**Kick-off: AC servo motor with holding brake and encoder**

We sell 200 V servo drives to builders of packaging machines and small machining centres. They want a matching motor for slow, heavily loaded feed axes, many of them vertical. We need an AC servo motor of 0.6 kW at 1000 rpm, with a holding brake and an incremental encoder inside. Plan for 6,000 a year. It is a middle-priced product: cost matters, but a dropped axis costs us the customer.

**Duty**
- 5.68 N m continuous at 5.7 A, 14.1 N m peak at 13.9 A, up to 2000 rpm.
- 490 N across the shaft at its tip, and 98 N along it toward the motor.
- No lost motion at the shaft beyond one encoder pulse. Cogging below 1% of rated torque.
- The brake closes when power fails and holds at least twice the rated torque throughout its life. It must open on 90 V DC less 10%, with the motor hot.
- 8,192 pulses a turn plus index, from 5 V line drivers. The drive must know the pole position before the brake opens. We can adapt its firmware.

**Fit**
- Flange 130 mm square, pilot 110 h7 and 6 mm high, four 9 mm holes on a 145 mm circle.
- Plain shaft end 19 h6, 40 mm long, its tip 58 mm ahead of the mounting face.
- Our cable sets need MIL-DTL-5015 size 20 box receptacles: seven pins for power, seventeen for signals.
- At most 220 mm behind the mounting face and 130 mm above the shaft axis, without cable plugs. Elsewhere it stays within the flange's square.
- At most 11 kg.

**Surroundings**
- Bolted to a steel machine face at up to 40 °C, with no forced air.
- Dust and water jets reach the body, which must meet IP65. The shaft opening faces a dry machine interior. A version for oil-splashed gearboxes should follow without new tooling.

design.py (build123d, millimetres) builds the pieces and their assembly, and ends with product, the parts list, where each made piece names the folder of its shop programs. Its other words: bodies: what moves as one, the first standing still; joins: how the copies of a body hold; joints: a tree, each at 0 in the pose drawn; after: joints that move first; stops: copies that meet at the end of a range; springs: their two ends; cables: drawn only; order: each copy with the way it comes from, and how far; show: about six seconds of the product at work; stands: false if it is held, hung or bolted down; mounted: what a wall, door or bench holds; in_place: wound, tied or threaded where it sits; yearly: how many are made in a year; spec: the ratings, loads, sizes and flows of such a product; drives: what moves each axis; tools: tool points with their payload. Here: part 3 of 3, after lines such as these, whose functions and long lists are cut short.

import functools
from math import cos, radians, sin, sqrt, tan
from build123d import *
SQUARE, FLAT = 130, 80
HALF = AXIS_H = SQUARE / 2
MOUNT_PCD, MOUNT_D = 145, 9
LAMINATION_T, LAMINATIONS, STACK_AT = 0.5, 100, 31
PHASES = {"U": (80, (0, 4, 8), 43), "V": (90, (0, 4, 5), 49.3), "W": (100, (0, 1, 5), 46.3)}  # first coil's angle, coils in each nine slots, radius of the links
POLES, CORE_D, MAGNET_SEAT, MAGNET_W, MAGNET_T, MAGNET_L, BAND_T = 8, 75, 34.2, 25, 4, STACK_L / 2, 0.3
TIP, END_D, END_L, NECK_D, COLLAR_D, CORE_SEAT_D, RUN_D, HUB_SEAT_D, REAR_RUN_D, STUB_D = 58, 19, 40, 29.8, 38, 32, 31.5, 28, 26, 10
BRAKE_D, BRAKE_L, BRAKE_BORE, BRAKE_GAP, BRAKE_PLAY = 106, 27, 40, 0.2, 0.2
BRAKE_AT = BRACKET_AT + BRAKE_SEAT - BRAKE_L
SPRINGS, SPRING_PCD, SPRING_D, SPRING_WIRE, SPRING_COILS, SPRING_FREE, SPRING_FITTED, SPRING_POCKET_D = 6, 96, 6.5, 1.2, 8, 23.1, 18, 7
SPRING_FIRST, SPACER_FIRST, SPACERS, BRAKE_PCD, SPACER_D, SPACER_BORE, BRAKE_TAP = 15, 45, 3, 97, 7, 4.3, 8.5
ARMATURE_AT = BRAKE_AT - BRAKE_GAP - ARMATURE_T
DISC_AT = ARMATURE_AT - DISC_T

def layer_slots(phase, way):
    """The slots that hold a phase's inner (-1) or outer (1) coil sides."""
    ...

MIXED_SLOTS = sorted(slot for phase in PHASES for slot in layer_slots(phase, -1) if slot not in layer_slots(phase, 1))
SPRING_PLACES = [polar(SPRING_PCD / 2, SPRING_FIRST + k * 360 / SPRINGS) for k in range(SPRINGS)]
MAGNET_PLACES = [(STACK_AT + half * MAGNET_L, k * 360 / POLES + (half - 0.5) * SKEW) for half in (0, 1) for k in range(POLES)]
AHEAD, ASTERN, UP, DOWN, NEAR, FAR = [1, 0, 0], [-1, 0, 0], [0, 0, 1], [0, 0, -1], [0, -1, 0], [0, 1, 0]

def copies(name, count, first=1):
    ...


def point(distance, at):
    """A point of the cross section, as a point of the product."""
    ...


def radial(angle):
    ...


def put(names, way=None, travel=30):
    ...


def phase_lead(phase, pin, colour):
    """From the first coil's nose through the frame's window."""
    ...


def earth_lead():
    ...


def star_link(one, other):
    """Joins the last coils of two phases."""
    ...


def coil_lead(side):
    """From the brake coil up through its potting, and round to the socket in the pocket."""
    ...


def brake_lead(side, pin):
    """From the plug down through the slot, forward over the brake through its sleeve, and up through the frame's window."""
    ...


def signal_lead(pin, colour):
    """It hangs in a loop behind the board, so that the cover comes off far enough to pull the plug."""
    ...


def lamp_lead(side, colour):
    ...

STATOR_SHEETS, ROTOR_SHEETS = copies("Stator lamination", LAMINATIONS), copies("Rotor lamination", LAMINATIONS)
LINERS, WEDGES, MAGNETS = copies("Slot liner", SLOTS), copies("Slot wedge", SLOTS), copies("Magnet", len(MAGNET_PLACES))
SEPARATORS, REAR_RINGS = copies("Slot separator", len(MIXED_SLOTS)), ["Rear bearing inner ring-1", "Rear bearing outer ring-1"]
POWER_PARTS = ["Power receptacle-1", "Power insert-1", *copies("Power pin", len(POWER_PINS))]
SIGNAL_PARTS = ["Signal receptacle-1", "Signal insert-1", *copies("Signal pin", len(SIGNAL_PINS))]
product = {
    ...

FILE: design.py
    "bodies": {
        "stator": ["Frame-1"],
        "rotor": ["Shaft-1", *ROTOR_SHEETS, *copies("Balance plate", 2), *MAGNETS, "Rotor band-1", "Front bearing inner ring-1", "Rear bearing inner ring-1", "Shaft circlip-1",
                  "Brake hub-1", "Hub key-1", "Hub circlip-1", "Hub shim-1", "Disc hub-1", "Code disc-1", "Hub screw-1"],
        "armature": ["Armature-1"],
        "friction disc": ["Disc core-1", "Lining-1"],
    },
    "joins": [
        *[[one, other, "glue"] for sheets in (STATOR_SHEETS, ROTOR_SHEETS) for one, other in zip(sheets, sheets[1:])],  # baked bonding varnish
        *[[sheet, "Frame-1", "press"] for sheet in STATOR_SHEETS],
        *[[sheet, "Shaft-1", "press"] for sheet in ROTOR_SHEETS + copies("Balance plate", 2)],
        # Impregnating varnish bonds liners, separators, wedges, paper and coils along the whole stack
        *[[liner, STATOR_SHEETS[LAMINATIONS // 2], "glue"] for liner in LINERS],
        *[[wedge, liner, "glue"] for wedge, liner in zip(WEDGES, LINERS)],
        *[[separator, LINERS[slot], "glue"] for separator, slot in zip(SEPARATORS, MIXED_SLOTS)],
        *[[f"Winding {phase}-1", LINERS[slot], "glue"] for phase in PHASES for slot in layer_slots(phase, -1)],
        *[[paper, f"Winding {phase}-1", "glue"] for paper in copies("Phase paper", 2) for phase in PHASES],
        *[[cord, f"Winding {phase}-1", "tie"] for cord in copies("Lacing", 2) for phase in PHASES],
        *[[magnet, ROTOR_SHEETS[(k // POLES * 5 + tenth) * LAMINATIONS // 10], "glue"] for k, magnet in enumerate(MAGNETS) for tenth in (1, 4)],  # along their whole length
        *[["Rotor band-1", magnet, "glue"] for magnet in MAGNETS],
        ["Front bearing inner ring-1", "Shaft-1", "press"], ["Rear bearing inner ring-1", "Shaft-1", "press"], ["Hub key-1", "Shaft-1", "press"], ["Shaft seal-1", "Rear bracket-1", "press"],
        ["Bore circlip-1", "Front flange-1", "snap"], ["Shaft circlip-1", "Shaft-1", "snap"], ["Hub circlip-1", "Shaft-1", "snap"],
        ["Brake coil-1", "Brake bobbin-1", "linked"], ["Brake bobbin-1", "Brake body-1", "glue"], ["Coil potting-1", "Brake body-1", "glue"],
        ["Lining-1", "Disc core-1", "overmould"], ["Lead sleeve-1", "Fixed plate-1", "glue"],
        ["Code disc-1", "Disc hub-1", "glue"], ["Encoder lamp-1", "Encoder carrier-1", "glue"], ["Rating plate-1", "Frame-1", "glue"],
        *[[part, "Encoder board-1", "solder"] for part in ("Encoder sensor-1", "Signal socket-1", "Lamp socket-1")], ["Brake socket-1", "Rear bracket-1", "glue"],
        *[[insert, part, "press"] for shell, insert, *pins in (POWER_PARTS, SIGNAL_PARTS) for part in (shell, *pins)],
        ["Signal plug-1", "Signal socket-1", "press"], ["Lamp plug-1", "Lamp socket-1", "press"], ["Brake plug-1", "Brake socket-1", "press"],
    ],
    "joints": [
        {"name": "shaft", "type": "hinge", "on": "stator", "moves": "rotor", "at": [0, 0, AXIS_H], "axis": AHEAD, "after": {"brake": BRAKE_GAP}},
        {"name": "brake", "type": "slide", "on": "stator", "moves": "armature", "at": [-ARMATURE_AT, 0, AXIS_H], "axis": ASTERN, "range": [0, BRAKE_GAP]},
        {"name": "disc float", "type": "slide", "on": "rotor", "moves": "friction disc", "at": [-DISC_AT, 0, AXIS_H], "axis": ASTERN, "range": [0, BRAKE_GAP],
         "after": {"brake": BRAKE_GAP}},
    ],
    "stops": [{"joint": "brake", "at": 0, "between": ["Armature-1", "Lining-1"]}, {"joint": "brake", "at": BRAKE_GAP, "between": ["Armature-1", "Brake body-1"]},
              {"joint": "disc float", "at": 0, "between": ["Lining-1", "Fixed plate-1"]}, {"joint": "disc float", "at": BRAKE_GAP, "between": ["Lining-1", "Armature-1"]}],
    "springs": [{"copy": spring, "from": ["stator", point(BRAKE_AT - BRAKE_GAP + SPRING_FITTED, p)], "to": ["armature", point(BRAKE_AT - BRAKE_GAP, p)]}
                for spring, p in zip(copies("Brake spring", SPRINGS), SPRING_PLACES)],
    # 132 turns a phase on 1.0 mWb a pole give 1.06 N m/A: 5.68 N m at 5.7 A, 14.1 N m at 13.9 A, up to 2000 rpm
    "drives": [{"joint": "shaft", "by": ["Winding U-1", "Magnet-1"], "rated": 5.68, "peak": 14.1, "speed": 12000, "brake": True}],
    "tools": [{"on": "Shaft-1", "at": [TIP, 0, AXIS_H], "payload_kg": 50}],
    # Rails, all from the servo drive's cabinet:
    #   three-phase 200 V, 5.7 A rated and 13.9 A peak: power pins A, B, C to windings U, V, W (1 mm2), in star; pin D to the frame's earth screw
    #   90 V DC, 0.16 A cold, from the brake rectifier with its varistor and relay: power pins E, F through the brake plug to the brake coil
    #   5 V DC, 0.25 A: signal pins H (plus) and G (0 V) through the signal plug to the encoder board, and on through the lamp plug to the lamp
    #   line driver outputs: signal pins A, B (channel A), C, D (channel B), E, F (index); pin J through a board screw to the housing
    # For the first 0.24 s after power comes on, the three channels carry the pole tracks U, V and W, so the drive knows the poles with the brake still shut.
    # The earth lug lies on a bare seat. Flange and bracket are earthed by their bare spigots, the box by bare spot faces, plate and receptacles by toothed washers.
    # Fuses and the overload trip that guards the winding are the cabinet's.
    # The cabinet's stop circuit opens the main contactor and the brake relay, and the springs close the brake.
    "cables": [
        phase_lead("U", 0, "red"), phase_lead("V", 1, "white"), phase_lead("W", 2, "blue"), star_link("U", "W"), star_link("W", "V"), earth_lead(),
        coil_lead(1), coil_lead(-1), brake_lead(-1, 4), brake_lead(1, 5),
        *[signal_lead(pin, colour) for pin, colour in enumerate(("blue", "white", "yellow", "grey", "green", "orange", "black", "red", "brown"))],
        lamp_lead(1, "red"), lamp_lead(-1, "black"),
    ],
    "order": [
        {"group": "wound stator", "steps": [
            put(STATOR_SHEETS[0]), *[put(sheet, ASTERN, 5) for sheet in STATOR_SHEETS[1:]], put(LINERS, ASTERN, 60), put(SEPARATORS, ASTERN, 60),
            *[{"put": [f"Winding {phase}-1"], "in_place": "wound"} for phase in PHASES], {"put": copies("Phase paper", 2), "in_place": "threaded"}, put(WEDGES, AHEAD, 75),
            {"put": copies("Lacing", 2), "in_place": "tied"}, put("Frame-1", AHEAD, 110)]},
        {"group": "rotor pack", "steps": [put(ROTOR_SHEETS[0]), *[put(sheet, ASTERN, 5) for sheet in ROTOR_SHEETS[1:]]]},
        {"group": "banded rotor", "steps": [
            put("Shaft-1"), *[put(piece, ASTERN, 150) for piece in ("Balance plate-1", "@rotor pack", "Balance plate-2")],
            *[put(magnet, radial(angle), 15) for magnet, (_, angle) in zip(MAGNETS, MAGNET_PLACES)], {"put": ["Rotor band-1"], "in_place": "wound"},
            put("Hub key-1", UP, 15), put("Brake hub-1", ASTERN, 80), put("Hub circlip-1", ASTERN, 65)]},
        {"group": "lined disc", "steps": [put("Disc core-1"), put("Lining-1", ASTERN, 10)]},
        {"group": "brake coil", "steps": [put("Brake bobbin-1"), {"put": ["Brake coil-1"], "in_place": "wound"}]},
        # A mandrel centres the disc while the plate is screwed down; the gap is then checked with feelers
        {"group": "brake", "steps": [
            put("Brake body-1"), put("@brake coil", AHEAD), {"put": ["Coil potting-1"], "in_place": "poured"}, put(copies("Brake spring", SPRINGS), AHEAD),
            put("Armature-1", AHEAD), put(copies("Brake spacer", SPACERS), AHEAD), put("@lined disc", AHEAD), put("Fixed plate-1", AHEAD),
            put(copies("Plate screw", SPACERS), AHEAD), put("Lead sleeve-1", UP, 10)]},
        # The shaft stands on an anvil with its front end bare. The brake is turned until the spline slips in, and the rear bearing, pressed on by its inner ring, keeps it there
        {"group": "rotor with brake", "steps": [put("@banded rotor"), put("@brake", ASTERN, 80), put(REAR_RINGS, ASTERN, 40)]},
        {"group": "bracket", "steps": [put("Rear bracket-1"), put("Shaft seal-1", AHEAD, 65), put("Wave washer-1", AHEAD, 65), put("Spigot O-ring-2", AHEAD, 15)]},
        {"group": "code wheel", "steps": [put("Disc hub-1"), put("Code disc-1", ASTERN, 10)]},
        {"group": "lamp holder", "steps": [put("Encoder carrier-1"), put("Encoder lamp-1", AHEAD, 25)]},
        {"group": "board", "steps": [put("Encoder board-1"), put("Encoder sensor-1", AHEAD, 10), put(["Signal socket-1", "Lamp socket-1"], ASTERN, 10)]},
        {"group": "wired cover", "steps": [put("Encoder cover-1"), put("Receptacle gasket-2", UP), put(SIGNAL_PARTS, UP), put(copies("Receptacle screw", 4, 5), UP)]},
        put("Front flange-1"), put(["Front bearing inner ring-1", "Front bearing outer ring-1"], ASTERN), put("Bearing shim-1", ASTERN, 15), put("Bore circlip-1", ASTERN, 15),
        put("Spigot O-ring-1", ASTERN, 15), put("@wound stator", ASTERN),
        # Centres guide the rotor through the stator. The ram bears on the shaft's rear shoulder, and a tube through the flange's opening on the front bearing's inner ring
        put("@rotor with brake", ASTERN, 180), put("Shaft circlip-1", AHEAD, 65),
        put("@bracket", ASTERN, 80),  # it only slides over the brake and the rear bearing
        put(copies("Spring washer", 4), ASTERN), put(copies("Tie bolt", 4), ASTERN, 165), put(copies("Brake screw", 4), ASTERN),
        put("Earth lug-1", UP), put("Earth screw-1", UP), put("Box gasket-1", UP), put("Connector box-1", UP), put(copies("Box screw", 4), UP, 45),
        put("Receptacle gasket-1", UP), put(POWER_PARTS, UP), put(copies("Receptacle screw", 4), UP),
        put("Brake socket-1", UP), put("Brake plug-1", NEAR, 8), put("Access gasket-1", UP), put("Access plate-1", UP), put(copies("Access screw", 4), UP),
        put("Base O-ring-1", ASTERN), put("Encoder base-1", ASTERN), put(copies("Base screw", 4), ASTERN),
        put("@lamp holder", ASTERN), put("Hub shim-1", ASTERN), put("@code wheel", ASTERN), put("@board", ASTERN), put(copies("Board screw", 2), ASTERN, 40),
        put("Hub screw-1", ASTERN),  # tightened once direct current holds the rotor on phase U and the hub is turned to the index
        put("Lamp plug-1", DOWN, 20), put("Signal plug-1", DOWN, 20), put("Cover gasket-1", ASTERN, 40), put("@wired cover", ASTERN, 40), put(copies("Cover screw", 4), ASTERN, 60),
        put("Rating plate-1", UP),
    ],
    "show": [{"move": {"brake": BRAKE_GAP}, "seconds": 0.4}, {"move": {"disc float": BRAKE_GAP / 2}, "seconds": 0.2}, {"move": {"shaft": 1080}, "seconds": 2.5, "steady": True},
             {"move": {"shaft": 990}, "seconds": 0.6}, {"move": {"shaft": 0}, "seconds": 2}, {"move": {"disc float": 0}, "seconds": 0.2}, {"move": {"brake": 0}, "seconds": 0.4}],
    "stands": False, "mounted": ["Front flange-1"],
    "spec": {"size": [257, SQUARE, None], "grams": 9600, "volts": 200, "watts": 600, "mates": [["Front flange-1", f"PCD {MOUNT_PCD}"]],
             "loads": [{"on": "Shaft-1", "newtons": 490, "way": DOWN, "at": [TIP, 0, AXIS_H]}, {"on": "Shaft-1", "newtons": 98, "way": ASTERN, "at": [TIP, 0, AXIS_H]},
                       {"joint": "shaft", "newton_metres": 14.1}]},
}
